**Background**
A builder of agricultural spraying multirotors needs a complete propulsion unit for the end of each arm: motor, speed controller, navigation lamp and 24 x 8 inch folding propeller. Its customers fold the aircraft into a pickup, fly it in spray and fertiliser, and hose it down afterwards.

**Goals**
- Hover with 5.5 kg per rotor, and give 116 N for a few seconds at 46 V, drawing no more than 2,400 W.
- Turn counter-clockwise seen from above.
- Blades fold by hand at least 85 degrees either way and stay where they are put.
- Take a throttle pulse or CAN, and send running data back.
- Show a lamp on the outboard side.

**Constraints**
- Supply: 12 to 14 lithium polymer cells, 44 to 59 V.
- Fits a carbon arm tube 30 mm outside (29.9 to 30.1), 27 mm inside and 500 mm long. No wiring may show outside.
- Holds its setting against 10 N m about the tube's axis. Fitters tighten small screws by feel, and this must not crush the tube.
- No taller than 100 mm, propeller fixings included.
- No more than 950 g without the tube.
- The controller withstands hosing to IPX6. The motor works wet.
- 30,000 units a year, at a middle price.
- The maker builds drone motors. The volume pays for dies and moulds, but its moulding shop can't make thick solid sections in one shot.

# The design

**What the propeller asks of the motor**

A 24 x 8 propeller needs about 4,400 rpm and 1.4 N m for 54 N in hover, and 6,250 rpm and 2.9 N m for 116 N. These are estimates for the thrust stand to confirm. I size the motor for 1.5 N m continuous and 3.4 N m peak.

At 152 rpm/V the unloaded speed on 46 V is 152 x 46 = 6,990 rpm, which leaves 11 % for voltage drop under load. The torque constant is 9.55 / 152 = 0.063 N m/A, so the peak takes 54 A.

Two more loads shape the structure. Each blade weighs about 35 g with its centre 128 mm from the shaft, so at 6,250 rpm it pulls 0.035 x 654² x 0.128 = 1.9 kN. The thrust bends the arm's joint by 116 N x 88 mm = 10.2 N m at the tube socket's mouth.

**Motor on top, controller underneath**

The motor drives the propeller directly, as a gearbox would need oil and seals in the spray. It is an outrunner with a 62 x 18 mm stator. An inrunner of the same 69.4 mm outside diameter has its air gap near 45 mm. For the same torque its stack grows to 18 x (62 / 45)² = 34 mm, and the unit passes the 100 mm height limit.

The controller lies in a two-part housing below the motor. Placed between motor and tube, its 60 mm board would move the mouth out to about 148 mm and raise the bending to 17 N m.

The housings part at the height of the tube's axis. The upper one, the mount, carries motor and tube. The lower one is the heat sink and carries no flight load. Both are die cast in aluminium A380 with 2 degrees of outside draft, and milled only where they seal, seat or locate.

**Windings, iron and air**

The stator has 24 slots against 28 magnets, with a 0.35 mm air gap. At 6,250 rpm the field alternates at 14 x 6,250 / 60 = 1,460 Hz, so the stack is 90 stamped sheets of 0.2 mm electrical steel. At 0.35 mm the eddy losses would triple. The listed M270-35A is a 0.35 mm grade, so I order thin NO20 strip instead, which is a buying risk.

Each tooth carries eight turns of 1 mm wire. Four coils in series make about 1.6 m, or 35 milliohms, and two strings run in parallel. Hover then costs 3 x 18² x 0.0175 = 17 W in cold copper, and full thrust 84 W for seconds.

The motor stays open. Twelve vanes under the forged 6061-T6 cap draw air through the carrier and coils and throw it out through twelve windows. Water leaves by a slot in the mount's tray. Fused epoxy, varnish and the bearings' own seals protect most of what gets wet. The tooth faces at the air gap are bare in the model and need a thin rust-proof coat.

**How lift reaches the arm**

Two sealed 6800 bearings sit in an extruded and turned 6063-T6 carrier. Lift pulls the shaft upward, so a retainer under the lower inner ring takes it through that bearing to the carrier's shoulder. The upper outer ring slides on a wave washer of about 40 N, which preloads the pair without shims. Four M4 screws hold the carrier to the mount.

**Hinges that carry 1.9 kN**

A pin held only in the hub would have 3.8 mm of grip. The pull acts 7.1 mm from the middle of that grip, and the prying pressure is 6 x 13,500 / (6 x 3.8²), over 900 MPa. Aluminium 6061-T6 yields near 275. A die-cast yoke therefore ties the pins' upper ends together. The hub then takes up to about 1.0 kN per pin, at 1,000 / (6 x 3.8) = 44 MPa. The opposite pulls balance in hub and yoke and never reach the bearings. Lift also bends each hinge, by up to 58 N x 0.2 m = 12 N m before the blade's own pull straightens it. Taken between hub and yoke, whose middles lie 13 mm apart, that adds up to 0.9 kN to the hub's share, and brings the pin's hole to 83 MPa.

Nylon roots swell and friction washers wear, so a fixed gap would either bind or rattle. A disc spring under each root, compressed 0.25 mm, presses with about 320 N through PTFE washers. That gives an estimated 0.3 N m of friction. The blade's weight on its side makes only 0.035 x 9.81 x 0.103 = 0.035 N m. Upright stops on the forged hub end the fold at 96 and 98 degrees.

**A thick root in two shots**

The blades are PA6-GF30, injection moulded. The root is 8 mm thick, beyond what the shop moulds in one shot. A core with a 3.2 mm eye is moulded round a brass bush first, and the blade is moulded round both, with 2.4 mm above and below the eye. The neck should see about 60 MPa at full thrust, or 80 if the shots don't fuse, against roughly 100 for moist material. This is the propeller's weak spot, and fusion must be proved by pull tests. A neck that breaks throws a blade, and propeller roots are normally proved at twice their load. That need is missed: unfused, this neck holds only 100 / 80 = 1.25 times its load, and even fused only 100 / 60 = 1.67 times. Before release root and neck must be made thicker in both shots, and the yoke raised to suit, until the neck stays under 100 / 2 = 50 MPa even unfused. How thick has to be worked out along the whole neck, as a stiffer one flexes less and so takes more of the lift's bending. The shop must say how thick each shot may be, and the hub's stops must be fitted to the new root. The model has none of this yet.

**Gripping the tube without crushing it**

A slit one-piece collar would have to bend a brittle casting to close. The lower jaw is a piece of its own instead, drawn up by four M3 screws at 0.4 N m. Each gives 0.4 / (0.2 x 0.003) = 670 N. With friction of 0.2 the grip is 0.2 x 2 x 2,670 x 0.015 = 16 N m. A blind rivet then locks the setting.

The ears stand 0.5 mm apart, so an overtightened screw should bring their tips together before the tube takes the full load. The screw force at which they meet must be worked out. On a 30.1 mm tube the margin is thin. The sharp rib feet of the collar may also yield locally at the first tightening, and need a radius in the die.

**Boards, leads and sealing**

The power board sits on milled posts, with three soft pads squeezed from 1.5 to 1.2 mm between it and the heat sink. Silicone potting covers it and holds the battery leads. The logic board lies above the potting. Four strip connectors join the boards, and the supply's pair stands the other way up. If all were alike, the logic board could be plugged in one strip to the side, with battery voltage on the wrong pins.

A sponge gasket is squeezed from 1.5 to 1.0 mm when the housings' spigots seat. Bonded washers seal the motor screws, a grommet the three phase leads, a gland the cables, and glue the lens. Two 12 AWG leads and a five-core signal cable run inside the tube to a bought 80 A plug, for 49 A at full thrust.

The link capacitors are rated for 21 A of ripple. A climb takes 17 A, but full thrust takes 23 A for seconds, which is over the rating. This stays open until the capacitors' maker allows it or a stronger set is chosen.

**Assembly and service**

1. Wind the core, fit it with the bearings on the carrier, lower the balanced bell over it, and fit the retainer from below.
2. Screw the motor to the mount and put pins on its phase leads.
3. Fit the boards in the heat sink, pour the potting up to just below the logic board, plug in the phase pins by sight, and close the housing with four screws.
4. Push the tube home over the leads, clamp and rivet it.
5. Screw on the hub and fit blades paired by moment.

Two pivot screws release both blades. A failed power board is replaced together with its heat sink, as it is potted in.

**Check against the brief**

- Hover at 5.5 kg and 116 N at 46 V: to be tested.
- Power: 46 x 49 = 2,250 W estimated against 2,400; to be tested.
- Supply to 59 V: the 80 V capacitors and 100 V transistors stand it steadily. The peak on plugging in, behind the 64 V suppressor, is still to be calculated. On a full battery the motor could pass 6,250 rpm, on which the blade loads rest, so I set the firmware's limit at that speed; to be tested.
- Direction: met by the blades' twist.
- Fold: met, 96 degrees at the nearer stop. Folded to the same side, the two blades touch each other a few degrees past 90, before they reach their stops. Holding friction: to be tested.
- Throttle, CAN and running data: the circuits are only named so far, and their diagrams and board layouts have to be drawn; firmware to be tested.
- Outboard lamp: met, three cells in the nose.
- Tube fit: met, with a 30.2 mm bore for tubes up to 30.1. Hidden wiring: met, all inside the housings and the tube's 27 mm bore.
- 10 N m about the tube: 16 estimated, about a fifth less on a 29.9 mm tube; to be tested.
- Overtightening: to be tested on 30.1 mm tubes.
- Height: met, 86.5 mm over the pivot screws. That leaves 13.5 mm for the thicker root.
- Blade necks at twice their load: missed, 1.67 times if the shots fuse and 1.25 times if they don't.
- No thick shots: open. Where the core ends, 30 mm from the pivot, the blade is about 5 mm solid. The shop must agree, or the core must reach further.
- Mass: the budget is 790 g without the tube, and the parts add up to about 840 g. That is within 950 g but over budget. The thicker root and the boards' undrawn components must still be added in; to be weighed.
- IPX6 for the controller and wet running of the open motor: to be tested.
- Volume: dies and moulds suit 30,000 a year, but the times for winding, potting and balancing need working out. Price: not costed.

design.py (build123d, millimetres) builds the pieces and their assembly, and ends with product, the parts list, where each made piece names the folder of its shop programs. Its other words: bodies: what moves as one, the first standing still; joins: how the copies of a body hold; joints: a tree, each at 0 in the pose drawn; holds_by: the pair that keeps a setting, or hand, or load; flexible: thin and springy; stops: copies that meet at the end of a range; cables: drawn only; order: each copy with the way it comes from, and how far; show: about six seconds of the product at work; stands: false if it is held, hung or bolted down; mounted: what a wall, door or bench holds; set: formed after fitting; part_of: the larger machine; in_place: wound, tied or threaded where it sits; carries: the load of its use; yearly: how many are made in a year; spec: the ratings, loads, sizes and flows of such a product; drives: what moves each axis; tools: tool points with their payload. Part 1 of 2:

FILE: design.py
"""Arm-end propulsion unit of an agricultural multirotor: 6218 outrunner, speed controller, lamp, tube clamp and 24 x 8 folding propeller."""

from functools import cache
from math import cos, pi, radians, sin, sqrt, tan

from build123d import *


LOW = (Align.CENTER, Align.CENTER, Align.MIN)
HIGH = (Align.CENTER, Align.CENTER, Align.MAX)
SIDES = (-1, 1)
ABOVE, BELOW, INBOARD, OUTBOARD = [0, 0, 1], [0, 0, -1], [0, 1, 0], [0, -1, 0]
M3_CLEAR, M4_CLEAR = 3.4, 4.5
LEAD_IN, CAST_STOCK = 0.3, 0.3

# Arm tube and clamp: the socket takes a standard 30 mm carbon tube
TUBE_D, TUBE_LENGTH = 30, 500
TUBE_BORE = 27
AXIS_Z = 17
SOCKET_Y, MOUTH_Y = 45, 88
SOCKET_D, SOCKET_LEAD_IN, SINK_BORE = 30.2, 0.8, 30.8  # tubes of 29.9 to 30.1 slide in; the heat sink stays clear of them
SOCKET_DROP = (SOCKET_D - TUBE_D) / 2  # each half of the clamp beds on the tube at its crown
COLLAR_R, BEAD_H, BEAD_W = 17, 0.5, 1.7
RIB_PITCH, RIB_T, RIB_COUNT, RIB_HALF, RIB_TOP, SPINE_HALF = 4.5, 1.7, 9, 18.3, 29.2, 13.8
LAST_RIB_Y = MOUTH_Y - 1
EAR_X, EAR_D, EAR_TOP, EAR_BOTTOM, FLANGE_HALF = 20, 6.8, 20.6, 10.6, 20.8
EARS = [(side * EAR_X, LAST_RIB_Y - k * RIB_PITCH) for side in SIDES for k in (1, 3)]
EAR_ROOT_R = 0.8
CLAMP_Y = 65  # the lower jaw is a piece of its own
CLAMP_GAP = 0.5  # the tips of the ears meet before an overtightened screw can crush the tube
SINK_END_Y = CLAMP_Y - 0.6
RIVET_Y, RIVET_D, RIVET_SEAT_D, RIVET_SEAT_Z = 62.3, 3.2, 7, 33.3

# Plan of the two housings at their seam
BASE_R, NECK_HALF, BLEND_R = 35.3, 18.8, 45
NOSE_R, NOSE_HALF, NOSE_CORNER, NOSE_ROOT = 44.7, 20.3, 3, 4
DRAFT_OUT, DRAFT_IN = 2, 3
BULKHEAD_Y = 41.5
CASE_SCREWS = [(side * x, y) for x, y in ((14.3, -33), (14, 38.5)) for side in SIDES]
SPIGOT_D, SPIGOT_TOP, CASE_SEAT_Z = 5, 18, 11.5

# Mount
RIM_Z, NOSE_Z, SHOULDER_Y = 29.5, 23, 47.3
MOUNT_WALL, TRAY_R, DECK_Z, CEILING_Z = 3, 32.6, 26.5, 24
FOOT_Z, FOOT_PCD, FOOT_PAD_D, PILOT_D, PILOT_FLOOR = 28, 30, 8.5, 23, 25.7
FOOT_STOCK, SEAL_T, SPOT_D, SPOT_Z = 0.4, 1, 9, 24.6

# Phase leads, 14 AWG silicone: they slope through one grommet in the deck, and plug into the power board
PHASE_LEAD_D, PHASE_LEAD_Z, PHASE_BEND_R, PHASE_SLOPE, PHASE_PITCH = 3, 21.4, 9, 35, 4
WINDOW_X, WINDOW_L, WINDOW_W, WINDOW_R, GROMMET_LIP, PHASE_BORE = -24, 11, 13, 2.5, 0.8, 2.7
PHASE_SOCKETS, PHASE_TURNS, PHASE_TEETH = [(k * 12.5, -24.2) for k in (-1, 0, 1)], (37, 90, 143), (14, 12, 10)
PHASE_PIN_D, PHASE_HEAD_D, PHASE_TIP_Z, PHASE_TOP_Z, PHASE_CUP_D, PHASE_CAP_D = 3, 5, 12.2, 23.2, 2.1, 7
PHASE_SOCKET_D, PHASE_SOCKET_H = 4.6, 8

# Heat sink
GASKET_T, GASKET_GAP, GASKET_WIDE = 1.5, 1, 3.05
SINK_TOP = AXIS_Z - GASKET_GAP
SINK_WALL, SKIRT_Z, SKIRT_IN, BELLY_IN = 4.2, 6.4, 1.3, 9
GROOVE_Y, GROOVE_PITCH, GROOVE_COUNT, GROOVE_W, GROOVE_TOP, GROOVE_IN = -20.5, 5, 17, 3.2, 12.2, 2.5
SCALLOP_TOP, BILGE = 8.2, (10.8, 7.5)
FIN_ROOT, FLOOR_Z, PLATEAU_Z, LAMP_STOP_Z, POTTING_Z = 4.5, 6.5, 7.6, 8, 15.5
LENS_HALF, LENS_SILL, LENS_STRIP_Z, LENS_STRIP_HALF, FRONT_WALL = 12.2, 7.8, 14.8, 18.4, 2.3
LENS_BACK, LENS_WALL, LENS_GLUE = -39.6, 1.3, 0.1
CELL_X, CELL_W, CELL_H, CELL_RISE = (-7.4, 0, 7.4), 6.3, 6.2, 0.3
GLAND_HALF, GLAND_SILL, LEAD_Z, LEAD_X, POWER_LEAD_D, SIGNAL_LEAD_D = 8, 9, 12.6, 4.8, 4.4, 3.6

# Controller
BOARD_R, BOARD_T, POWER_Z, STANDOFF_H = 30.2, 1.6, 8.8, 6
POWER_TOP = POWER_Z + BOARD_T
LOGIC_Z = POWER_TOP + STANDOFF_H
POWER_EDGE_Y, LOGIC_FRONT_Y, LOGIC_EDGE_Y = 33.3, -21.4, 12
STANDOFFS = [(side * x, y) for side in SIDES for x, y in ((25, 8), (24, -11.8))]
HOLD_DOWNS = [(-6.25, -25.5), (6.25, -25.5), (0, 24.5)]  # with the standoffs they press the bridge on its pads from all sides
POSTS = STANDOFFS + HOLD_DOWNS
BOARD_HOLE, WIRE_HOLE = 2.7, 3
HEADER_X, HEADER_Y, HEADER_PINS, HEADER_PITCH, HEADER_HOLE = (-21.75, -7.25, 7.25, 21.75), 3, 6, 2, 0.8
HEADER_PIN, HEADER_H, HEADER_SOCKET_H, HEADER_TAIL, HEADER_MIDDLE = 0.5, 1.5, 4.3, 2.6, -(HEADER_PINS - 1) * HEADER_PITCH / 2
HEADER_HOLES = [(x, HEADER_Y - k * HEADER_PITCH) for x in HEADER_X for k in range(HEADER_PINS)]
BATTERY_HOLES, SIGNAL_PLUG_Y, LAMP_PLUG = [(side * LEAD_X, 30) for side in SIDES], 8.4, (-7, -17.8)
LEG_X, HIGH_Y, LOW_Y, FET_H = (-14.5, 0, 14.5), 5, -9, 2.3
SUPPRESSOR, CHOKES = (0, 17.5), ((8.4, 7.8), (-7.6, 7.2))
CANS, CAN_D, CAN_H = [(side * x, y) for side in SIDES for x, y in ((7.2, 18.8), (17.7, 17.3), (12.7, 27.9))], 10, 12.5
PAD_W, PAD_L, PAD_Y, PAD_T = 9.6, 27, (HIGH_Y + LOW_Y) / 2, 1.5
LAMP_W, LAMP_H, LAMP_T, LAMP_Z, LAMP_LEAD_D, LAMP_SOCKET_RISE = 25, 8.6, 1, 11.6, 1.5, 0.8
SIGNAL_START, SIGNAL_END = (0, SIGNAL_PLUG_Y + 2, LOGIC_Z + BOARD_T + SIGNAL_LEAD_D / 2), (0, BULKHEAD_Y - 3, LEAD_Z)
LAMP_START, LAMP_END = (LAMP_PLUG[0], LAMP_PLUG[1] - 2, LOGIC_Z - 2), (0, LENS_BACK + LAMP_T, LAMP_Z + LAMP_SOCKET_RISE)
LAMP_BEND = (LAMP_PLUG[0] + 1, -28, LOGIC_Z - 2.4)

# Plug, tucked into the aircraft's end of the tube
PLUG_D, PLUG_L, SLACK_STEP, SLACK_RISE = 22, 40, 38, 8.5
PLUG_Y, PLUG_Z = SOCKET_Y + TUBE_LENGTH - PLUG_L - 3, AXIS_Z - (TUBE_BORE - PLUG_D) / 2

# Stator: 62 x 18, 24 slots
STATOR_D, STACK_H, SHEET_T, SLOTS = 62, 18, 0.2, 24
SHEETS = round(STACK_H / SHEET_T)
STACK_Z, STATOR_BORE, YOKE_R, TOOTH_W, SHOE_R, SLOT_MOUTH = 31.2, 38, 21.5, 2.8, 29.4, 2
KEY_W, KEY_DEPTH, KEY_ANGLE = 3, 1, 45
COIL_IN, COIL_OUT, COIL_BUILD, WIRE_D = 21.9, 29, (1.25, 2.2), 1
CORE_COAT, COAT_IN, COAT_OUT = 0.15, 20.7, 30.3
STRINGS, LINK_R, STAR_R = ((0, 1, 6, 7), (0, -5, -6, -11, -12)), (22.5, 23.7, 24.9), 26.1  # teeth, counted from a phase's first

# Carrier, bearings (6800, sealed: 10 x 19 x 5) and shaft
SHAFT_D, BEARING_D, BEARING_W, INNER_RING_D = 10, 19, 5, 12.9
LOWER_BEARING_Z, UPPER_BEARING_Z = 30, 46.5
LOWER_SEAT_D, UPPER_SEAT_D, JOURNAL_D = 18.99, 19.01, 9.99  # M7, pressed; H6, sliding; g5, sliding
CAP_NOSE_Z, END_FLOAT = UPPER_BEARING_Z + BEARING_W, 0.3
CARRIER_TOP = CAP_NOSE_Z + END_FLOAT
WAVE_BORE, WAVE_D, WAVE_T, WAVE_FREE, WAVE_FITTED, WAVES = 14.7, 18.7, 0.3, 1.4, 1, 3  # 40 N, give or take 12 over the tolerances of the stack
CARRIER_D, CARRIER_WAIST, PILOT_H = 41, 16.5, 2
DUCT_IN, DUCT_OUT, SPOKE_W, WEB_W = 11.8, 17.2, 7.6, 1.8
COVER_T, COVER_PCD, COVER_BORE = 0.8, 28, 16
RETAINER_D, RETAINER_T, COUNTERSINK_D = 13, 3, 9
SHAFT_HEAD_D, SHAFT_HEAD_H = 13, 2
SHAFT_END = LOWER_BEARING_Z + 0.5  # short of the retainer, which must clamp the inner rings

# Bell
BELL_D, RING_Z, RING_TOP, CAP_TOP = 69.4, 30.7, 52.4, 63
CAP_FLAT_R, CAP_EDGE_Z = 32, 61.5
CAP_GROOVES, CAP_GROOVE_W, CAP_GROOVE_R = (59.2, 56.9), 1.1, 33.7
VENT_Z, VENT_W, VENT_R = 53.7, 2, 33.2
OUTLET_R, OUTLET_D = 29.6, 16  # one window between each two vanes; the posts between them carry the ring
RING_BORE, POLES, AIR_GAP, MAGNET_T, MAGNET_W, MAGNET_SEAT_W = 66.4, 28, 0.35, 1.8, 6, 6.1
CAP_SPIGOT_Z, CAP_INSIDE_R, CAP_WEB_Z, CAP_BOSS_R, CAP_BOSS_Z = 47.7, 31.5, 60.6, 15.8, 55
COMB_R, COMB_TOP, MAGNET_TOP = 31.7, 50, STACK_Z + STACK_H
VANES, VANE_W = 12, 2.4
VANE_EDGE = [(22, 55.4), (29.8, 52.6), (30.4, 50.2)]  # it clears the coils, then dips to carry the spigot below the outlets
VANE_Z = VANE_EDGE[-1][1]
FORGE_OUT, FORGE_IN = 3, 5
HUB_PCD, SPARE_PCD = 20, 25

# Hub
PIVOT_X, HUB_HALF, HUB_BULGE, HUB_H, HUB_SEAT_H = 25, 9.7, (8.4, 11.4), 5.4, 5.8
HUB_SCREW_SEAT, HUB_HOLE, HUB_COUNTERBORE, HUB_BOSS_D, HUB_BOSS_H, HUB_BORE = 2.6, 3.2, 6, 11.5, 7, 8
STOP_X, STOP_T, STOP_FOOT, STOP_TIP = 11.6, 3.6, 8.8, 3.6
WASHER_D, WASHER_T, ROOT_T, ROOT_R, ROOT_FLAT_R = 17, 0.5, 8, 10.3, 16
PIN_D, PIN_HEAD_D, PIN_HEAD_H, BUSH_D = 6, 9, 1.2, 8
ROOT_Z = CAP_TOP + HUB_SEAT_H + WASHER_T + ROOT_T / 2
YOKE_Z, YOKE_T, YOKE_WAIST, YOKE_FLARE = ROOT_Z + ROOT_T / 2 + WASHER_T, 2.7, (9.5, 5.6), 14
PLATE_Z, PLATE_L, PLATE_W, PLATE_T = YOKE_Z + YOKE_T, 67.2, 9, 3
STOP_GAP = 0.5
# Under each root a disc spring, DIN 2093 B 16, presses with 320 N through a shim ring DIN 988
DISC_BORE, DISC_D, DISC_T, DISC_FREE, DISC_FITTED = 8.2, 16, 0.6, 1.05, 0.8
SHIM_BORE, SHIM_D, SHIM_T = 6.1, 12, 0.5
DISC_FLOOR, DISC_ROOM_D, DISC_BOSS_D, DISC_BOSS_H = HUB_SEAT_H - SHIM_T - DISC_FITTED, 16.4, 8, 5.1
ROTOR_ANGLE, BLADE_ANGLE = -2, 2.2

# Blade, 24 x 8 inch, counter-clockwise: distance from the pivot, leading edge y and z, trailing edge y and z, thickness, camber, fullness (1 an oval, 0 an aerofoil)
BLADE_ROWS = [
    (0, 9.4, 0, -9.4, 0, 7.6, 0, 1),
    (7, 10.5, 0.4, -11.3, -0.2, 8.6, 0.6, 1),
    (14, 11.6, 1.1, -14.6, -1.8, 7.8, 1.7, 0.9),
    (21, 12.8, 1.8, -18.0, -4.3, 6.2, 2.2, 0.55),
    (30, 14.2, 2.6, -21.6, -7.5, 5.0, 2.4, 0.2),
    (40, 15.3, 3.4, -24.5, -10.0, 4.6, 2.5, 0),
    (50, 16.0, 4.2, -26.3, -10.9, 4.4, 2.6, 0),
    (62, 16.3, 4.8, -26.6, -10.3, 4.3, 2.6, 0),
    (78, 16.4, 5.1, -25.3, -8.4, 4.2, 2.4, 0),
    (100, 16.4, 5.2, -23.2, -6.0, 3.9, 2.2, 0),
    (125, 16.3, 5.1, -20.9, -3.6, 3.6, 2.0, 0),
    (150, 16.1, 4.9, -18.7, -1.8, 3.3, 1.8, 0),
    (175, 15.8, 4.6, -16.4, -0.6, 3.0, 1.6, 0),
    (200, 15.3, 4.2, -14.3, 0.1, 2.7, 1.4, 0),
    (225, 14.5, 3.5, -12.4, 0.2, 2.4, 1.2, 0),
    (245, 13.2, 2.6, -11.0, 0.1, 2.1, 1.0, 0),
    (260, 11.3, 1.7, -9.9, 0, 1.8, 0.8, 0),
    (271, 8.8, 0.9, -8.8, -0.2, 1.5, 0.6, 0),
    (280, 5.8, 0.3, -7.4, -0.5, 1.2, 0.4, 0),
]
TRAILING_T = 0.9  # the thinnest edge that fills
# The root's first shot follows the first rows: from and to what share of the chord, its thickness, and how far under the camber line it lies
CORE_ROWS = [(0.14, 0.86, 2, 0), (0.14, 0.86, 2.2, 0.3), (0.14, 0.84, 2, 0.6), (0.14, 0.76, 1.6, 0.2), (0.18, 0.5, 1, 0)]
CORE_EYE_R, CORE_EYE_T, CORE_PAD_X, CORE_PAD_W = 7.2, 3.2, 6, 3


# ---------------------------------------------------------------- helpers


def polar(r, angle):
    return r * cos(radians(angle)), r * sin(radians(angle))


def ring_of(pcd, count, first):
    return [polar(pcd / 2, first + k * 360 / count) for k in range(count)]


FOOT_SCREWS, COVER_SCREWS, HUB_SCREWS = (ring_of(pcd, 4, 45) for pcd in (FOOT_PCD, COVER_PCD, HUB_PCD))
SPARE_HOLES = ring_of(SPARE_PCD, 2, 90)
PIVOTS = [(side * PIVOT_X, 0) for side in SIDES]


def up(z):
    return Plane.XY.offset(z)


def down(z):
    """A sketch plane at height z that faces down and keeps y."""
    return Plane((0, 0, z), x_dir=(-1, 0, 0), z_dir=(0, 0, -1))


def across(y):
    """A sketch plane across the tube at y, facing the nose."""
    return Plane.XZ.offset(-y)


def at(points, z):
    return [(x, y, z) for x, y in points]


def lean(height, angle):
    return height * tan(radians(angle))


def turned(profile):
    """The solid of revolution of an (r, z) outline."""
    with BuildPart() as part:
        with BuildSketch(Plane.XZ):
            Polygon(*profile, align=None)
        revolve(axis=Axis.Z)
    return part.part


def sleeve_profile(bore, outside, height, edge=LEAD_IN):
    r, R = bore / 2, outside / 2
    return [(r + edge, 0), (R - edge, 0), (R, edge), (R, height - edge), (R - edge, height), (r + edge, height), (r, height - edge), (r, edge)]


def plan(inset, end_y, side_inset=None, front_inset=None):
    """Outline of the housings: the motor's circle, the lamp nose, and the neck that blends into the collar."""
    r, neck = BASE_R - inset, NECK_HALF - inset
    half, front = NOSE_HALF - (side_inset or inset), NOSE_R - (front_inset or inset)
    blend = Vector(NECK_HALF + BLEND_R, sqrt((BASE_R + BLEND_R) ** 2 - (NECK_HALF + BLEND_R) ** 2))
    waist, root, corner = blend.normalized() * r, (half, -sqrt(r * r - half * half)), (half, -sqrt(front * front - half * half))
    with BuildSketch() as outline:
        with BuildLine():
            RadiusArc((0, -front), corner, -front)
            Line(corner, root)
            RadiusArc(root, waist, -r)
            RadiusArc(waist, (neck, blend.Y), BLEND_R + inset)
            Polyline((neck, blend.Y), (neck, MOUTH_Y), (0, MOUTH_Y))
            mirror(about=Plane.YZ)
        make_face()
        for (x, y), radius in ((corner, max(NOSE_CORNER - inset, 1)), (root, NOSE_ROOT)):
            fillet([v for v in outline.vertices() if abs(abs(v.X) - x) + abs(v.Y - y) < 0.01], radius)
        with Locations((0, end_y)):
            Rectangle(100, 100, align=(Align.CENTER, Align.MIN), mode=Mode.SUBTRACT)
    return outline.sketch


def drafted(sketch, plane, height, angle):
    """The sketch raised from the plane, narrowing by the draft angle."""
    with BuildPart() as part:
        with BuildSketch(plane):
            add(sketch)
        extrude(amount=height, taper=angle)
    return part.part


def barrel(radius, y0, y1, z=AXIS_Z):
    """A cylinder along the tube."""
    with BuildPart() as part:
        with BuildSketch(across(y1)):
            with Locations((0, z)):
                Circle(radius)
        extrude(amount=y1 - y0)
    return part.part


def funnel(diameter, mouth_y, z):
    """The lead-in for the tube at the mouth of a bore."""
    r, run = diameter / 2, SOCKET_LEAD_IN
    with BuildPart() as part:
        with BuildSketch(up(z)):
            Polygon((0, mouth_y - run - 1), (r - 1, mouth_y - run - 1), (r + run + 1, mouth_y + 1), (0, mouth_y + 1), align=None)
        revolve(axis=Axis((0, 0, z), (0, 1, 0)))
    return part.part


def taper_along_y(y0, y1, z0, z1, half=60):
    """A slab from y0 to y1 at height z0 that thins toward z1 by the outside draft."""
    step = lean(abs(z1 - z0), DRAFT_OUT)
    with BuildPart() as part:
        with BuildSketch(Plane.YZ):
            Polygon((y0, z0), (y1, z0), (y1 - step, z1), (y0 + step, z1), align=None)
        extrude(amount=half, both=True)
    return part.part


def clamp_flange():
    """Plan of the clamp's flange with its four round ears."""
    with BuildSketch() as flange:
        with Locations((0, (CLAMP_Y + MOUTH_Y) / 2)):
            Rectangle(2 * RIB_HALF + 0.6, MOUTH_Y - CLAMP_Y)
        with Locations((0, (CLAMP_Y + EARS[1][1]) / 2)):
            RectangleRounded(2 * FLANGE_HALF, EARS[1][1] - CLAMP_Y, 1.5)
        with Locations(*[(0, y) for _, y in EARS[:2]]):
            SlotCenterToCenter(2 * EAR_X, EAR_D)
        fillet([v for v in flange.vertices() if abs(v.X) < EAR_X - 1 and CLAMP_Y + 1 < v.Y < MOUTH_Y - 1], EAR_ROOT_R)
    return flange.sketch


def collar_rib(y, foot, top, half, shoulder=3):
    """One cross rib of the collar, from the parting at foot to its rounded shoulders at top."""
    step = lean(abs(top - foot), DRAFT_OUT)
    with BuildPart() as rib:
        with BuildSketch(across(y)) as face:
            Polygon((-half, foot), (half, foot), (half - step, top), (step - half, top), align=None)
            fillet([v for v in face.vertices() if abs(v.Y - top) < 0.01], shoulder)
        extrude(amount=RIB_T, both=True)
        add(taper_along_y(y - RIB_T / 2 - step, y + RIB_T / 2 + step, foot, top + (top - foot) * 0.01), mode=Mode.INTERSECT)
    return rib.part


# ---------------------------------------------------------------- housings


@cache
def mount_skin():
    """The outside of the mount as cast."""
    edge = BASE_R - lean(RIM_Z - AXIS_Z, DRAFT_OUT)
    with BuildPart() as slope:
        with BuildSketch(Plane.XZ):
            Polygon((edge + 0.6, RIM_Z), (NOSE_R + 1, NOSE_Z - 0.8), (NOSE_R + 1, RIM_Z + 1), (edge + 0.6, RIM_Z + 1), align=None)
        revolve(axis=Axis.Z, revolution_arc=-180)
    with BuildPart() as crown:
        with BuildSketch(up(AXIS_Z)):
            with BuildLine():
                Polyline((0, BULKHEAD_Y - 3), (COLLAR_R - 5, BULKHEAD_Y - 3), (COLLAR_R, BULKHEAD_Y + 3), (COLLAR_R, MOUTH_Y - BEAD_W - 2 * BEAD_H),
                         (COLLAR_R + BEAD_H, MOUTH_Y - BEAD_W - BEAD_H), (COLLAR_R + BEAD_H, MOUTH_Y - BEAD_H), (COLLAR_R - 1, MOUTH_Y + 1), (0, MOUTH_Y + 1), close=True)
            make_face()
        revolve(axis=Axis((0, 0, AXIS_Z), (0, 1, 0)))
    with BuildPart() as skin:
        add(drafted(plan(0, SHOULDER_Y), up(AXIS_Z), RIM_Z - AXIS_Z, DRAFT_OUT))
        add(slope.part, mode=Mode.SUBTRACT)
        fillet([e for e in skin.edges() if e.bounding_box().min.Z > NOSE_Z - 1 and e.bounding_box().max.Z < RIM_Z - 3], 1)
        add(crown.part)
        with BuildSketch(up(AXIS_Z)):
            with Locations((0, SOCKET_Y)):
                Rectangle(2 * SPINE_HALF, LAST_RIB_Y - SOCKET_Y, align=(Align.CENTER, Align.MIN))
        extrude(amount=RIB_TOP - AXIS_Z, taper=DRAFT_OUT)
        add(drafted(clamp_flange(), up(AXIS_Z), EAR_TOP - AXIS_Z, DRAFT_OUT))
        for k in range(RIB_COUNT):
            y = LAST_RIB_Y - k * RIB_PITCH
            beside_screw = any(y == ear_y for _, ear_y in EARS)
            add(collar_rib(y, AXIS_Z, RIB_TOP - 0.6 * beside_screw, RIB_HALF - 1.4 * beside_screw))
        add(taper_along_y(-60, MOUTH_Y + 0.4, AXIS_Z, 40), mode=Mode.INTERSECT)
        # Tray for the coil ends, with a drain slot on the far side
        with Locations((0, 0, DECK_Z)):
            Cone(TRAY_R - 0.4, TRAY_R + 0.4, 2 * (RIM_Z - DECK_Z), align=LOW, mode=Mode.SUBTRACT)
        with BuildSketch(Plane.YZ.offset(TRAY_R - 3)):
            Polygon((-3, DECK_Z), (3, DECK_Z), (3.5, RIM_Z + 1), (-3.5, RIM_Z + 1), align=None)
        extrude(amount=8, mode=Mode.SUBTRACT)
        # Seat of the motor's foot
        with BuildSketch(up(DECK_Z)):
            Circle(PILOT_D / 2 + 2.2)
            with Locations(*FOOT_SCREWS):
                Circle(FOOT_PAD_D / 2)
        extrude(amount=FOOT_Z + FOOT_STOCK - DECK_Z, taper=DRAFT_IN)
        with Locations((0, 0, PILOT_FLOOR + FOOT_STOCK)):
            Cone(PILOT_D / 2 - 0.7, PILOT_D / 2 - 0.4, 3, align=LOW, mode=Mode.SUBTRACT)
    return skin.part


@cache
def mount_casting():
    with BuildPart() as room:
        add(drafted(plan(MOUNT_WALL, BULKHEAD_Y), up(AXIS_Z), CEILING_Z - AXIS_Z, DRAFT_IN))
        with BuildSketch(Plane.XZ):
            Polygon((39, CEILING_Z + 0.2), (NOSE_R, NOSE_Z - 2.6), (NOSE_R, CEILING_Z + 0.2), align=None)
        revolve(axis=Axis.Z, revolution_arc=-180, mode=Mode.SUBTRACT)
        with BuildSketch(up(CEILING_Z)):
            with Locations((0, 37.8)):
                RectangleRounded(17, 5.6, 1.5)
        extrude(amount=3.3, taper=DRAFT_IN)
        for x, y in CASE_SCREWS:
            with BuildSketch(down(CEILING_Z + 0.5)):
                SlotCenterPoint((-x * 1.25, y * 1.14), (-x, y), 9)
            extrude(amount=CEILING_Z + 0.5 - AXIS_Z, taper=DRAFT_IN, mode=Mode.SUBTRACT)
    with BuildPart() as casting:
        add(mount_skin())
        add(room.part, mode=Mode.SUBTRACT)
        add(barrel(SOCKET_D / 2 - CAST_STOCK, SOCKET_Y - 1, MOUTH_Y + 2, AXIS_Z - SOCKET_DROP) & taper_along_y(SOCKET_Y - 0.55, MOUTH_Y + 5, AXIS_Z, 40), mode=Mode.SUBTRACT)
        add(funnel(SOCKET_D, MOUTH_Y, AXIS_Z - SOCKET_DROP), mode=Mode.SUBTRACT)
        with BuildSketch(up(CEILING_Z)):  # window for the phase leads
            with Locations((WINDOW_X, 0)):
                RectangleRounded(WINDOW_L, WINDOW_W, WINDOW_R)
        extrude(amount=DECK_Z - CEILING_Z, mode=Mode.SUBTRACT)
    return casting.part


CASE_THREAD_Z, CASE_DRILL_Z = 24.6, 25.6


def make_mount():
    with BuildPart() as mount:
        add(mount_casting())
        with Locations((0, 0, FOOT_Z)):
            Cylinder(FOOT_PCD / 2 + FOOT_PAD_D, 1, align=LOW, mode=Mode.SUBTRACT)
        add(turned([(0, PILOT_FLOOR), (PILOT_D / 2, PILOT_FLOOR), (PILOT_D / 2, FOOT_Z - LEAD_IN), (PILOT_D / 2 + LEAD_IN, FOOT_Z), (0, FOOT_Z)]), mode=Mode.SUBTRACT)
        add(barrel(SOCKET_D / 2, SOCKET_Y, MOUTH_Y + 2, AXIS_Z - SOCKET_DROP), mode=Mode.SUBTRACT)
        with Locations(*at(FOOT_SCREWS, SPOT_Z)):  # spot faces for the bonded seals
            Cylinder(SPOT_D / 2, 1, align=HIGH, mode=Mode.SUBTRACT)
        for points, d in ((FOOT_SCREWS, M4_CLEAR), (EARS, M3_CLEAR), ([(0, RIVET_Y)], RIVET_D + 0.1)):
            with Locations(*at(points, AXIS_Z)):
                Cylinder(d / 2, 20, align=LOW, mode=Mode.SUBTRACT)
        with Locations((0, RIVET_Y, RIVET_SEAT_Z)):
            Cylinder(RIVET_SEAT_D / 2, 2, align=LOW, mode=Mode.SUBTRACT)
        # Spigot seats and M3 threads for the heat sink
        with Locations(*at(CASE_SCREWS, AXIS_Z)):
            Cylinder(SPIGOT_D / 2 + 0.1, SPIGOT_TOP - AXIS_Z, align=LOW, mode=Mode.SUBTRACT)
            Cylinder(1.5, CASE_THREAD_Z - AXIS_Z, align=LOW, mode=Mode.SUBTRACT)
            Cylinder(1.25, CASE_DRILL_Z - AXIS_Z, align=LOW, mode=Mode.SUBTRACT)
    return mount.part


def bilge(inset=0):
    """All that lies above the two bevels along the lower flanks of the heat sink."""
    z, run = BILGE
    with BuildPart() as part:
        with BuildSketch(Plane.XZ):
            half = [(BASE_R - 2 * run - inset, z - 2.2 * run), (BASE_R + run - inset, z + 1.1 * run)]
            Polygon(*half, *[(-x, y) for x, y in half[::-1]], align=None)
        extrude(amount=MOUTH_Y, both=True)
    return part.part


@cache
def sink_skin():
    """The outside of the heat sink as cast: cross fins under a tub, and round the lower half of the socket."""
    end_y, skirt_in = SINK_END_Y, lean(SINK_TOP - SKIRT_Z, DRAFT_OUT)
    with BuildPart() as tub:
        add(drafted(plan(GROOVE_IN, SOCKET_Y + 2.1), down(SINK_TOP), SINK_TOP - FIN_ROOT, DRAFT_OUT))
        add(barrel(COLLAR_R - 0.1, BULKHEAD_Y + 0.5, end_y))
        with Locations(*at(POSTS, 0.6)):
            Cone(2.55, 2.75, 5, align=LOW)
        with Locations(*at(CASE_SCREWS, FIN_ROOT)):
            Cone(4.3, 4.6, GROOVE_TOP - FIN_ROOT, align=LOW)
    with BuildPart() as grooves:
        for k in range(-2, GROOVE_COUNT):
            y, half = GROOVE_Y + k * GROOVE_PITCH, GROOVE_W / 2 + 0.3
            add(taper_along_y(y - half, y + half, -1, GROOVE_TOP if k >= 0 else SCALLOP_TOP))
        add(taper_along_y(-60, GROOVE_Y - 2 * GROOVE_PITCH, -1, FIN_ROOT))
        with BuildSketch(up(-1)):
            with Locations(*[(side * 25, GROOVE_Y + 12 * GROOVE_PITCH) for side in SIDES]):
                Rectangle(31, 2 * GROOVE_PITCH)
        extrude(amount=FIN_ROOT + 1, taper=DRAFT_IN)
        add(tub.part, mode=Mode.SUBTRACT)
    with BuildPart() as skin:
        for z, inset, nose in ((SINK_TOP, 0, 0), (GROOVE_TOP + 1, 0.1, 0.1), (SKIRT_Z, SKIRT_IN, skirt_in), (0, BELLY_IN, BELLY_IN - 1)):
            with BuildSketch(up(z)):
                add(plan(inset, end_y - lean(max(GROOVE_TOP + 1 - z, 0), DRAFT_OUT), nose, nose))
        loft(ruled=True)
        add(bilge(), mode=Mode.INTERSECT)
        add(grooves.part, mode=Mode.SUBTRACT)
        with Locations(*at(CASE_SCREWS, -1)):
            Cone(3.4, 2.95, CASE_SEAT_Z + 1, align=LOW, mode=Mode.SUBTRACT)
    return skin.part


def notch(half, sill, y):
    """A drafted U, open at the seam, drawn across the unit at y."""
    step = lean(SINK_TOP - sill, DRAFT_IN)
    with BuildSketch(across(y)) as face:
        Polygon((step - half, sill), (half - step, sill), (half, SINK_TOP), (-half, SINK_TOP), align=None)
    return face.sketch


def lens_strip(clear=0):
    """Plan of the clear strip that runs along the nose under the seam."""
    with BuildSketch() as strip:
        with Locations((0, -NOSE_R + 3)):
            Rectangle(2 * (LENS_STRIP_HALF + clear), 12)
        Circle(NOSE_R - FRONT_WALL - 3 * clear, mode=Mode.SUBTRACT)
    return strip.sketch


@cache
def sink_room():
    with BuildPart() as room:
        add(drafted(plan(SINK_WALL, BULKHEAD_Y, 3, FRONT_WALL), down(SINK_TOP), SINK_TOP - FLOOR_Z, DRAFT_IN))
        add(bilge(2.4), mode=Mode.INTERSECT)
        for x, y in CASE_SCREWS:
            with BuildSketch(up(FLOOR_Z)):
                SlotCenterPoint((x * 1.3, y * 1.14), (x, y), 9.6)
            extrude(amount=SINK_TOP - FLOOR_Z, taper=DRAFT_IN, mode=Mode.SUBTRACT)
        # Plateaus under the bridge legs, posts for the board, and a stop behind the lamp board
        with BuildSketch(up(FLOOR_Z)):
            with Locations(*[(x, PAD_Y) for x in LEG_X]):
                RectangleRounded(PAD_W + 0.4, PAD_L + 0.4, 1.5)
        extrude(amount=PLATEAU_Z - FLOOR_Z, taper=DRAFT_IN, mode=Mode.SUBTRACT)
        with Locations(*at(POSTS, FLOOR_Z)):
            Cone(2.9, 2.7, POWER_Z - FLOOR_Z, align=LOW, mode=Mode.SUBTRACT)
        with BuildSketch(up(FLOOR_Z)):
            with Locations((0, LENS_BACK + LAMP_T + 1.1)):
                RectangleRounded(12, 2, 0.6)
        extrude(amount=LAMP_STOP_Z - FLOOR_Z, taper=DRAFT_IN, mode=Mode.SUBTRACT)
    return room.part


@cache
def sink_casting():
    with BuildPart() as casting:
        add(sink_skin())
        add(sink_room(), mode=Mode.SUBTRACT)
        add(barrel(SINK_BORE / 2, SOCKET_Y - 1, MOUTH_Y) & taper_along_y(SOCKET_Y - 0.55, MOUTH_Y + 5, AXIS_Z, -1), mode=Mode.SUBTRACT)
        add(funnel(SINK_BORE, SINK_END_Y, AXIS_Z), mode=Mode.SUBTRACT)
        extrude(notch(GLAND_HALF, GLAND_SILL, BULKHEAD_Y + 1.5), amount=2.5, both=True, mode=Mode.SUBTRACT)
        # The lens is bedded in glue, its top flush with the milled rim
        extrude(notch(LENS_HALF + LENS_GLUE, LENS_SILL - LENS_GLUE, -NOSE_R + 2), amount=3.2, both=True, mode=Mode.SUBTRACT)
        with BuildSketch(up(LENS_STRIP_Z - LENS_GLUE)):
            add(lens_strip(LENS_GLUE))
        extrude(amount=2, mode=Mode.SUBTRACT)
        with Locations(*at(CASE_SCREWS, SINK_TOP)):
            Cone(SPIGOT_D / 2, SPIGOT_D / 2 - 0.2, SPIGOT_TOP - SINK_TOP, align=LOW)
    return casting.part


POST_THREAD_Z, POST_DRILL_Z = 3.5, 2.7


def make_heat_sink():
    with BuildPart() as sink:
        add(sink_casting())
        with Locations(*at(CASE_SCREWS, CASE_SEAT_Z)):
            Cylinder(1.6, 10, align=LOW, mode=Mode.SUBTRACT)
        with Locations(*at(POSTS, POWER_Z)):
            Cylinder(1.25, POWER_Z - POST_THREAD_Z, align=HIGH, mode=Mode.SUBTRACT)
            Cylinder(1.025, POWER_Z - POST_DRILL_Z, align=HIGH, mode=Mode.SUBTRACT)
    return sink.part


JAW_TOP, JAW_RIB_Z, JAW_RIB_R = AXIS_Z - CLAMP_GAP, 0.5, 15.5


@cache
def jaw_skin():
    with BuildPart() as skin:
        add(drafted(clamp_flange(), down(JAW_TOP), JAW_TOP - EAR_BOTTOM, DRAFT_OUT))
        add(barrel(COLLAR_R - SOCKET_DROP, CLAMP_Y - 1, MOUTH_Y + 1))
        for k in range(5):  # the ribs carry the ears and fade toward the bottom, so that the jaw wraps the tube like a band
            add(collar_rib(LAST_RIB_Y - k * RIB_PITCH, JAW_TOP, JAW_RIB_Z, RIB_HALF, JAW_RIB_R))
        add(taper_along_y(CLAMP_Y + 0.1, MOUTH_Y + 0.4, JAW_TOP, -1), mode=Mode.INTERSECT)
    return skin.part


@cache
def jaw_casting():
    with BuildPart() as casting:
        add(jaw_skin())
        add(barrel(SOCKET_D / 2, CLAMP_Y - 2, MOUTH_Y + 2, AXIS_Z + SOCKET_DROP), mode=Mode.SUBTRACT)
        add(funnel(SOCKET_D, MOUTH_Y, AXIS_Z + SOCKET_DROP), mode=Mode.SUBTRACT)
    return casting.part


def make_clamp_jaw():
    with BuildPart() as jaw:
        add(jaw_casting())
        with Locations(*at(EARS, JAW_TOP)):
            Cylinder(1.5, JAW_TOP - EAR_BOTTOM, align=HIGH, mode=Mode.SUBTRACT)
    return jaw.part


def lens_pocket():
    """The three cells behind the lens's face."""
    with BuildPart() as pocket:
        with Locations(*[(x, LENS_BACK, LAMP_Z + CELL_RISE) for x in CELL_X]):
            Box(CELL_W, 10, CELL_H, align=(Align.CENTER, Align.MAX, Align.CENTER))
        Cylinder(NOSE_R - LENS_WALL - 0.4, 20, align=LOW, mode=Mode.INTERSECT)
    return pocket.part


def make_lens():
    with BuildPart() as lens:
        extrude(notch(LENS_HALF, LENS_SILL, LENS_BACK), amount=8)
        with BuildSketch(up(LENS_STRIP_Z)):
            add(lens_strip())
        extrude(amount=SINK_TOP - LENS_STRIP_Z)
        with BuildSketch():
            add(plan(0.1, 0))
        extrude(amount=AXIS_Z, mode=Mode.INTERSECT)
        add(lens_pocket(), mode=Mode.SUBTRACT)
    return lens.part


def gasket_outline():
    with BuildSketch() as window:
        add(plan(0.1 + GASKET_WIDE, BULKHEAD_Y - 0.3))
        for x, y in CASE_SCREWS:
            SlotCenterPoint((x * 1.3, y * 1.08), (x, y), SPIGOT_D + 0.2 + 2 * GASKET_WIDE, mode=Mode.SUBTRACT)
    with BuildSketch() as outline:
        add(plan(0.1, SOCKET_Y - 0.6))
        add(window.sketch.faces().sort_by(SortBy.AREA)[-1], mode=Mode.SUBTRACT)
        with Locations(*CASE_SCREWS):
            Circle(SPIGOT_D / 2 + 0.1, mode=Mode.SUBTRACT)
    return outline.sketch


def make_gasket():  # closed-cell silicone sponge, squeezed by a third between two milled faces when the spigots seat
    with BuildPart() as gasket:
        extrude(gasket_outline(), amount=GASKET_T)
    return gasket.part


GLAND_GRIP, GLAND_FLANGE = 0.2, 1
GLAND_LEADS = ((-LEAD_X, POWER_LEAD_D), (0, SIGNAL_LEAD_D), (LEAD_X, POWER_LEAD_D))


def gland_outline(over):
    """The gland across the tube: oversize in its notch and tight on each lead, so that it is squeezed by about a fifth."""
    with BuildSketch() as outline:
        add(across(0).to_local_coords(notch(GLAND_HALF + over, GLAND_SILL - over, 0)))
        for x, d in GLAND_LEADS:
            with Locations((x, LEAD_Z)):
                Circle(d / 2 - GLAND_GRIP, mode=Mode.SUBTRACT)
    return outline.sketch


def make_cable_gland():  # threaded on the leads and bonded to them before they are soldered
    with BuildPart() as gland:
        with BuildSketch(across(SOCKET_Y - 0.5)):
            add(gland_outline(GLAND_GRIP))
        extrude(amount=SOCKET_Y - BULKHEAD_Y)
        # The flange takes a pull on the leads to the bulkhead
        with BuildSketch(across(BULKHEAD_Y - 0.5)):
            add(gland_outline(GLAND_FLANGE))
        extrude(amount=GLAND_FLANGE)
    return gland.part


def phase_ways():
    """The axes of the three leads where they pass the middle of the deck."""
    slope = (cos(radians(PHASE_SLOPE)), 0, -sin(radians(PHASE_SLOPE)))
    return [Plane((WINDOW_X, k * PHASE_PITCH, (DECK_Z + CEILING_Z) / 2), x_dir=(0, 1, 0), z_dir=slope) for k in (-1, 0, 1)]


@cache
def grommet_body():
    """A flange on the deck, a neck that is squeezed in the window, and a barb under the ceiling."""
    with BuildPart() as body:
        for z, height, over, taper in ((DECK_Z, GROMMET_LIP, 1, 0), (CEILING_Z, DECK_Z - CEILING_Z, 0.2, 0), (CEILING_Z - GROMMET_LIP, GROMMET_LIP, -0.1, -45)):
            with BuildSketch(up(z)):
                with Locations((WINDOW_X, 0)):
                    RectangleRounded(WINDOW_L + 2 * over, WINDOW_W + 2 * over, WINDOW_R + over)
            extrude(amount=height, taper=taper)
    return body.part


def make_phase_grommet():  # tight on the insulation of the three leads
    with BuildPart() as grommet:
        add(grommet_body())
        with Locations(*phase_ways()):
            Cylinder(PHASE_BORE / 2, 2 * WINDOW_L, mode=Mode.SUBTRACT)
    return grommet.part


def make_phase_cap():
    """It covers a phase pin's head and its solder; the ceiling bears on it, so that the pin can't back out."""
    foot = POWER_TOP + PHASE_SOCKET_H
    with BuildPart() as cap:
        Cylinder(PHASE_CAP_D / 2, CEILING_Z + 0.2 - foot, align=LOW)
        Cylinder(PHASE_HEAD_D / 2 - 0.1, PHASE_TOP_Z - foot, align=LOW, mode=Mode.SUBTRACT)
        with BuildSketch(Plane.YZ):
            SlotCenterPoint((0, 0), (0, PHASE_LEAD_Z - foot), PHASE_LEAD_D)
        extrude(amount=PHASE_CAP_D, mode=Mode.SUBTRACT)
    return cap.part


def make_thermal_pad():  # soft gap filler of 3 W/m K; the three take about 40 N to squeeze by a fifth
    with BuildPart() as pad:
        with BuildSketch():
            RectangleRounded(PAD_W, PAD_L, 1.3)
        extrude(amount=PAD_T)
    return pad.part


def make_potting():
    """It fills the heat sink to just under its rim, holds the leads and the capacitors, and takes their heat to the fins."""
    with BuildPart() as potting:
        add(sink_room())
        with Locations((0, LENS_BACK + LAMP_T, POTTING_Z)):
            Box(2 * BASE_R, BULKHEAD_Y - 0.5 - GLAND_FLANGE - LENS_BACK - LAMP_T, POTTING_Z, align=(Align.CENTER, Align.MIN, Align.MAX), mode=Mode.INTERSECT)
        with BuildSketch(up(POWER_Z)):
            add(power_outline())
        extrude(amount=BOARD_T, mode=Mode.SUBTRACT)
        with BuildSketch(up(PLATEAU_Z)):
            with Locations(*[(x, PAD_Y) for x in LEG_X]):
                RectangleRounded(PAD_W, PAD_L, 1.3)
        extrude(amount=POWER_Z - PLATEAU_Z, mode=Mode.SUBTRACT)
        # What stands on the power board; it also flows round the small parts
        with BuildSketch(up(POWER_TOP)):
            for places, d in ((CANS, CAN_D), (PHASE_SOCKETS, PHASE_SOCKET_D), (STANDOFFS, 4.7)):
                with Locations(*places):
                    Circle(d / 2)
            with Locations(*[(x, HEADER_Y + HEADER_MIDDLE) for x in HEADER_X]):
                Rectangle(HEADER_PITCH + 0.4, HEADER_PINS * HEADER_PITCH + 0.4)
        extrude(amount=STANDOFF_H, mode=Mode.SUBTRACT)
        with BuildSketch(up(POWER_TOP)):
            with Locations(*[(x, y) for x in LEG_X for y in (HIGH_Y, LOW_Y)]):
                Rectangle(10.2, 13.4)
            with Locations(SUPPRESSOR):
                Rectangle(3, 5.6)
        extrude(amount=FET_H + 0.1, mode=Mode.SUBTRACT)
        with Locations(*at(HOLD_DOWNS, POWER_TOP)):
            Cylinder(2.5, 2.1, align=LOW, mode=Mode.SUBTRACT)
        # What hangs from the logic board, and the lamp board's socket
        for place, size in zip((*CHOKES, LAMP_PLUG), ((5.1, 5.1, 3.6), (3.1, 3.1, 3.6), (6.2, 5.4, 3))):
            with Locations((*place, LOGIC_Z)):
                Box(*size, align=HIGH, mode=Mode.SUBTRACT)
        with Locations(LAMP_END):
            Box(6.2, 6, 4.2, mode=Mode.SUBTRACT)
        for (x, d), start in zip(GLAND_LEADS, (BATTERY_HOLES[0][1], SIGNAL_END[1], BATTERY_HOLES[1][1])):
            with BuildSketch(across(BULKHEAD_Y)):
                with Locations((x, LEAD_Z + 0.05)):
                    Circle(d / 2)
            extrude(amount=BULKHEAD_Y - start, mode=Mode.SUBTRACT)
        for d, heading, points in ((SIGNAL_LEAD_D, INBOARD, (SIGNAL_START, SIGNAL_END)), (LAMP_LEAD_D, OUTBOARD, (LAMP_START, LAMP_BEND, LAMP_END))):
            with BuildLine() as way:
                Spline(*points, tangents=(heading, heading))
                Line(points[-1], Vector(points[-1]) + Vector(heading) / 2)
            with BuildSketch(Plane(points[0], z_dir=heading)):
                Circle(d / 2 + 0.1)
            sweep(path=way.wire(), mode=Mode.SUBTRACT)
    return potting.part


# ---------------------------------------------------------------- boards


def power_outline():
    with BuildSketch() as outline:
        add(plan(BASE_R - BOARD_R, POWER_EDGE_Y))
        Rectangle(2 * BASE_R, 2 * NOSE_R, align=(Align.CENTER, Align.MAX), mode=Mode.SUBTRACT)
        Circle(BOARD_R)
        fillet(outline.vertices().group_by(Axis.Y)[-1], 1)
    return outline.sketch


def logic_outline():
    with BuildSketch() as outline:
        Circle(BOARD_R)
        with Locations((0, LOGIC_EDGE_Y)):
            Rectangle(2 * BASE_R, LOGIC_EDGE_Y - LOGIC_FRONT_Y, align=(Align.CENTER, Align.MAX), mode=Mode.INTERSECT)
    return outline.sketch

def board(outline, *holes):
    with BuildPart() as part:
        extrude(outline, amount=BOARD_T)
        for places, d in ((HEADER_HOLES, HEADER_HOLE), *holes):
            with Locations(*places):
                Cylinder(d / 2, BOARD_T, align=LOW, mode=Mode.SUBTRACT)
    return part.part


def make_power_board():
    return board(power_outline(), (POSTS, BOARD_HOLE), (PHASE_SOCKETS + BATTERY_HOLES, WIRE_HOLE))


def make_logic_board():
    return board(logic_outline(), (STANDOFFS, BOARD_HOLE))


def make_lamp_board():
    with BuildPart() as part:
        Box(LAMP_W, LAMP_H, LAMP_T, align=LOW)
    return part.part


# ---------------------------------------------------------------- stator


def slot_outline(coat=0):
    """The slot between the teeth at 0 and 15 degrees, open through its mouth, and narrowed by a coat."""
    half, mouth, tip = TOOTH_W / 2 + coat, SLOT_MOUTH / 2 - coat, STATOR_D / 2
    a = radians(180 / SLOTS)
    flank = [(x * cos(a) + half * sin(a), x * sin(a) - half * cos(a)) for x in (YOKE_R + coat, SHOE_R - coat)]
    side = [*flank, (tip - 0.9 - coat, mouth), (tip + 1, mouth)]
    return [(x * cos(a) - y * sin(a), x * sin(a) + y * cos(a)) for x, y in [(x, -y) for x, y in side] + side[::-1]]


@cache
def lamination_outline():
    with BuildSketch() as outline:
        Circle(STATOR_D / 2)
        Circle(STATOR_BORE / 2, mode=Mode.SUBTRACT)
        with PolarLocations(0, SLOTS):
            Polygon(*slot_outline(), align=None, mode=Mode.SUBTRACT)
        with PolarLocations(STATOR_BORE / 2, 1, KEY_ANGLE):
            Rectangle(2 * (KEY_DEPTH - 0.2), KEY_W - 0.1)
    return outline.sketch


def make_lamination():
    with BuildPart() as sheet:
        extrude(lamination_outline(), amount=SHEET_T)
    return sheet.part


def make_core_coat():
    """Epoxy powder, fused on the bonded stack before winding: it lines every slot and covers both ends of every tooth."""
    with BuildPart() as coat:
        with BuildSketch(up(-CORE_COAT)):
            Circle(COAT_OUT)
            Circle(COAT_IN, mode=Mode.SUBTRACT)
            with PolarLocations(0, SLOTS):
                Polygon(*slot_outline(CORE_COAT), align=None, mode=Mode.SUBTRACT)
        extrude(amount=STACK_H + 2 * CORE_COAT)
        extrude(lamination_outline(), amount=STACK_H, mode=Mode.SUBTRACT)
    return coat.part


def coil_build(r):
    return COIL_BUILD[0] + (COIL_BUILD[1] - COIL_BUILD[0]) * (r - COIL_IN) / (COIL_OUT - COIL_IN)


def make_coil():
    with BuildPart() as coil:
        for x, build in zip((COIL_IN, COIL_OUT), COIL_BUILD):
            with BuildSketch(Plane.YZ.offset(x)):
                RectangleRounded(TOOTH_W + 2 * build, STACK_H + 2 * build, build + 0.4)
        loft(ruled=True)
        Box(2 * STATOR_D, TOOTH_W + 2 * CORE_COAT, STACK_H + 2 * CORE_COAT, mode=Mode.SUBTRACT)
    return coil.part


def phase_pin_profile():
    """(r, z) from the tip: a nose that finds the socket, the shank, and the head that stops on the socket."""
    r, head = PHASE_PIN_D / 2, PHASE_HEAD_D / 2
    neck = POWER_TOP + PHASE_SOCKET_H - PHASE_TIP_Z
    return [(r - 0.7, 0), (r, 1.2), (r, neck), (head, neck), (head, PHASE_TOP_Z - PHASE_TIP_Z)]


def make_phase_pin():
    """An angled bullet plug: its lead is soldered in the cross hole."""
    profile = phase_pin_profile()
    with BuildPart() as pin:
        add(turned([(0, 0), *profile, (0, profile[-1][1])]))
        with Locations(Plane.YZ.shift_origin((0, 0, PHASE_LEAD_Z - PHASE_TIP_Z))):
            Cylinder(PHASE_CUP_D / 2, 2 * PHASE_HEAD_D, mode=Mode.SUBTRACT)
    return pin.part


def carrier_ducts():
    """The eight air ducts of the extruded carrier, between four screw spokes and four webs."""
    with BuildSketch() as ducts:
        Circle(DUCT_OUT)
        Circle(DUCT_IN, mode=Mode.SUBTRACT)
        for angle, width in ((0, WEB_W), (90, WEB_W), (45, SPOKE_W), (135, SPOKE_W)):
            Rectangle(CARRIER_D, width, rotation=angle, mode=Mode.SUBTRACT)
        fillet(ducts.vertices(), 1.2)
    return ducts.sketch


CARRIER_Z = FOOT_Z - PILOT_H
CARRIER_H = CARRIER_TOP - CARRIER_Z
FOOT_THREAD, FOOT_DRILL, COVER_THREAD, COVER_DRILL = 9.2, 10.5, 5, 6


def carrier_profiles():
    """Outside and bore, each as (r, z) from the pilot's end to the top."""
    pilot, seat, tight, free, c = PILOT_D / 2 - 0.02, STATOR_BORE / 2 - 0.02, LOWER_SEAT_D / 2, UPPER_SEAT_D / 2, LEAD_IN
    shoulder, lower, upper = STACK_Z - CARRIER_Z, LOWER_BEARING_Z + BEARING_W - CARRIER_Z, UPPER_BEARING_Z - WAVE_FITTED - CARRIER_Z
    outside = [(pilot - c, 0), (pilot, c), (pilot, PILOT_H), (CARRIER_D / 2, PILOT_H), (CARRIER_D / 2, shoulder), (seat, shoulder), (seat, CARRIER_H - 0.5), (seat - 0.5, CARRIER_H)]
    inside = [(tight + c, 0), (tight, c), (tight, lower), (CARRIER_WAIST / 2, lower), (CARRIER_WAIST / 2, upper), (free, upper), (free, CARRIER_H - c), (free + c, CARRIER_H)]
    return outside, inside


def make_stator_carrier():
    outside, inside = carrier_profiles()
    with BuildPart() as carrier:
        add(turned(outside + inside[::-1]))
        extrude(carrier_ducts(), amount=CARRIER_H, mode=Mode.SUBTRACT)
        with PolarLocations(STATOR_BORE / 2 - KEY_DEPTH, 1, KEY_ANGLE):
            Box(5, KEY_W, CARRIER_H, align=(Align.MIN, Align.CENTER, Align.MIN), mode=Mode.SUBTRACT)
        with Locations(*at(FOOT_SCREWS, PILOT_H)):
            Cylinder(2, FOOT_THREAD, align=LOW, mode=Mode.SUBTRACT)
            Cylinder(1.65, FOOT_DRILL, align=LOW, mode=Mode.SUBTRACT)
        with Locations(*at(COVER_SCREWS, CARRIER_H)):
            Cylinder(1, COVER_THREAD, align=HIGH, mode=Mode.SUBTRACT)
            Cylinder(0.8, COVER_DRILL, align=HIGH, mode=Mode.SUBTRACT)
    return carrier.part


def cover_outline():
    with BuildSketch() as outline:
        Circle(DUCT_IN)
        for angle in (45, 135):
            SlotCenterToCenter(COVER_PCD, 5.4, rotation=angle)
        fillet([v for v in outline.vertices() if abs(Vector(v).length - DUCT_IN) < 0.01 and min(abs(v.X), abs(v.Y)) > 1], 1.5)
    return outline.sketch


def make_bearing_cover():
    with BuildPart() as cover:
        extrude(cover_outline(), amount=COVER_T)
        Cylinder(COVER_BORE / 2, COVER_T, align=LOW, mode=Mode.SUBTRACT)
        with Locations(*COVER_SCREWS):
            Cylinder(1.2, COVER_T, align=LOW, mode=Mode.SUBTRACT)
    return cover.part


# ---------------------------------------------------------------- bell


def ring_profile():
    return sleeve_profile(RING_BORE, BELL_D, RING_TOP - RING_Z)


def make_rotor_ring():
    return turned(ring_profile())


def make_magnet():
    r = STATOR_D / 2 + AIR_GAP
    with BuildPart() as magnet:
        with BuildSketch():
            Circle(r + MAGNET_T)
            Circle(r, mode=Mode.SUBTRACT)
            Rectangle(BELL_D, MAGNET_W, align=(Align.MIN, Align.CENTER), mode=Mode.INTERSECT)
        extrude(amount=STACK_H)
    return magnet.part


CAP_NOSE_R, CAP_SPIGOT_R = 6.3, RING_BORE / 2 + 0.02  # the spigot is knurled


@cache
def cap_hollow():
    """The forged underside of the cap: a ring-shaped room crossed by the fan's vanes."""
    z = lambda height: height - CAP_TOP
    low = CAP_SPIGOT_Z - 2
    with BuildPart() as vane:
        with BuildSketch(Plane.XZ):
            Polygon((CAP_BOSS_R - 2, 0), (CAP_BOSS_R - 2, z(VANE_EDGE[0][1])), *[(r, z(height)) for r, height in VANE_EDGE], (BELL_D / 2, z(VANE_Z)), (BELL_D / 2, 0), align=None)
        extrude(amount=3, both=True)
        with BuildSketch(Plane.YZ):
            root = VANE_W / 2 + lean(CAP_TOP - VANE_Z, FORGE_IN)
            Polygon((-root, 0), (root, 0), (VANE_W / 2, z(VANE_Z)), (-VANE_W / 2, z(VANE_Z)), align=None)
        extrude(amount=BELL_D, mode=Mode.INTERSECT)
    with BuildPart() as hollow:
        with BuildSketch(Plane.XZ) as section:
            Polygon((CAP_NOSE_R - 0.5, z(low)), (CAP_NOSE_R + 0.6, z(CAP_BOSS_Z)), (CAP_BOSS_R, z(CAP_BOSS_Z)), (CAP_BOSS_R + lean(CAP_WEB_Z - CAP_BOSS_Z, FORGE_IN), z(CAP_WEB_Z)),
                    (CAP_INSIDE_R - lean(CAP_WEB_Z - CAP_SPIGOT_Z, FORGE_IN), z(CAP_WEB_Z)), (CAP_INSIDE_R + lean(2, FORGE_IN), z(low)), align=None)
            fillet(section.vertices().group_by(Axis.Y)[-1], 2)
        revolve(axis=Axis.Z)
        with PolarLocations(0, VANES, 180 / VANES):
            add(vane.part, mode=Mode.SUBTRACT)
    return hollow.part


def cap_profile():
    """The turned outline of the cap, (r, z) from its top face."""
    R, bore, c = BELL_D / 2, SHAFT_D / 2, LEAD_IN
    rim = [(bore, CAP_TOP - 0.5), (bore + 0.5, CAP_TOP), (CAP_FLAT_R, CAP_TOP), (R, CAP_EDGE_Z)]
    for z, width, r in [(z, CAP_GROOVE_W, CAP_GROOVE_R) for z in CAP_GROOVES] + [(VENT_Z, VENT_W, VENT_R)]:
        rim += [(R, z + width), (r, z + width), (r, z), (R, z)]
    rim += [(R, RING_TOP), (CAP_SPIGOT_R, RING_TOP), (CAP_SPIGOT_R, CAP_SPIGOT_Z + c), (CAP_SPIGOT_R - c, CAP_SPIGOT_Z), (COMB_R, CAP_SPIGOT_Z), (COMB_R, COMB_TOP)]
    rim += [(CAP_BOSS_R, COMB_TOP), (CAP_BOSS_R, CAP_NOSE_Z), (bore, CAP_NOSE_Z)]
    return [(r, z - CAP_TOP) for r, z in rim]


def make_rotor_cap():
    with BuildPart() as cap:
        add(turned(cap_profile()))
        add(cap_hollow(), mode=Mode.SUBTRACT)
        with Locations(*HUB_SCREWS, *SPARE_HOLES):
            Cylinder(1.5, CAP_TOP - CAP_BOSS_Z + 1, align=HIGH, mode=Mode.SUBTRACT)
        with BuildSketch(up(VENT_Z - CAP_TOP)):  # outlets of the fan
            with PolarLocations(OUTLET_R + OUTLET_D / 2, VANES):
                Circle(OUTLET_D / 2)
        extrude(amount=VENT_W, mode=Mode.SUBTRACT)
        with BuildSketch(up(MAGNET_TOP - CAP_TOP)):  # seats that space and clock the magnets
            with PolarLocations(COMB_R + 0.5, POLES):
                Rectangle(3, MAGNET_SEAT_W)
        extrude(amount=CAP_SPIGOT_Z - MAGNET_TOP, mode=Mode.SUBTRACT)
    return cap.part


SHAFT_L, SHAFT_THREAD, SHAFT_DRILL = CAP_TOP + SHAFT_HEAD_H - SHAFT_END, 10.2, 12


def shaft_profile(stock=0):
    """(r, z) from the lower end: bearing journal, press seat for the cap, relief, and the head that centres the hub."""
    journal, seat, head, c = JOURNAL_D / 2 + stock, SHAFT_D / 2 + 0.015 + stock, SHAFT_HEAD_D / 2 - 0.01 + stock, LEAD_IN + stock
    step, neck = CAP_NOSE_Z + 0.5 - SHAFT_END, CAP_TOP - SHAFT_END
    return [(journal - c, 0), (journal, c), (journal, step), (seat, step + 0.5), (seat, neck - 1.1), (SHAFT_D / 2 - 0.2, neck - 1.1), (SHAFT_D / 2 - 0.2, neck), (head, neck), (head, SHAFT_L - c), (head - c, SHAFT_L)]


def make_shaft():
    with BuildPart() as shaft:
        add(turned([(0, 0), *shaft_profile(), (0, SHAFT_L)]))
        Cylinder(2, SHAFT_THREAD, align=LOW, mode=Mode.SUBTRACT)
        Cylinder(1.65, SHAFT_DRILL, align=LOW, mode=Mode.SUBTRACT)
    return shaft.part


SPACER_BORE, SPACER_D, SPACER_H = 10.1, 12.7, UPPER_BEARING_Z - LOWER_BEARING_Z - BEARING_W
SPACER_COLLAR_D, SPACER_END = CARRIER_WAIST - 0.4, 4.5


def spacer_profiles():
    """Outside and bore, each as (r, z). The collar keeps it within 0.2 of the axis until the shaft's chamfer finds it."""
    r, R, collar, c, top = SPACER_BORE / 2, SPACER_D / 2, SPACER_COLLAR_D / 2, LEAD_IN, SPACER_H
    outside = [(R, 0), (R, SPACER_END), (collar - c, SPACER_END), (collar, SPACER_END + c), (collar, top - SPACER_END - c), (collar - c, top - SPACER_END), (R, top - SPACER_END), (R, top)]
    return outside, [(r + c, 0), (r, c), (r, top - c), (r + c, top)]


def make_bearing_spacer():
    outside, inside = spacer_profiles()
    return turned(outside + inside[::-1])


def washer(bore, outside, thickness):
    with BuildPart() as part:
        Cylinder(outside / 2, thickness, align=LOW)
        Cylinder(bore / 2, thickness, align=LOW, mode=Mode.SUBTRACT)
    return part.part


def make_wave_washer():  # drawn at its free height
    """It lifts the upper bearing's sliding outer ring, and so preloads the lower bearing the same way as the thrust."""
    rise, steps = (WAVE_FREE - WAVE_T) / 2, 12 * WAVES
    with BuildPart() as wave:
        edges = [Edge.make_spline([(*polar(d / 2, k * 360 / steps), rise * cos(2 * pi * WAVES * k / steps) - WAVE_T / 2) for k in range(steps)], periodic=True) for d in (WAVE_BORE, WAVE_D)]
        add(Solid.extrude(Face.make_surface_from_curves(*edges), (0, 0, WAVE_T)))
    return wave.part


def make_sealing_washer():  # its steel ring carries the screw's load, its rubber lip seals
    return washer(4.2, 8.6, SEAL_T)
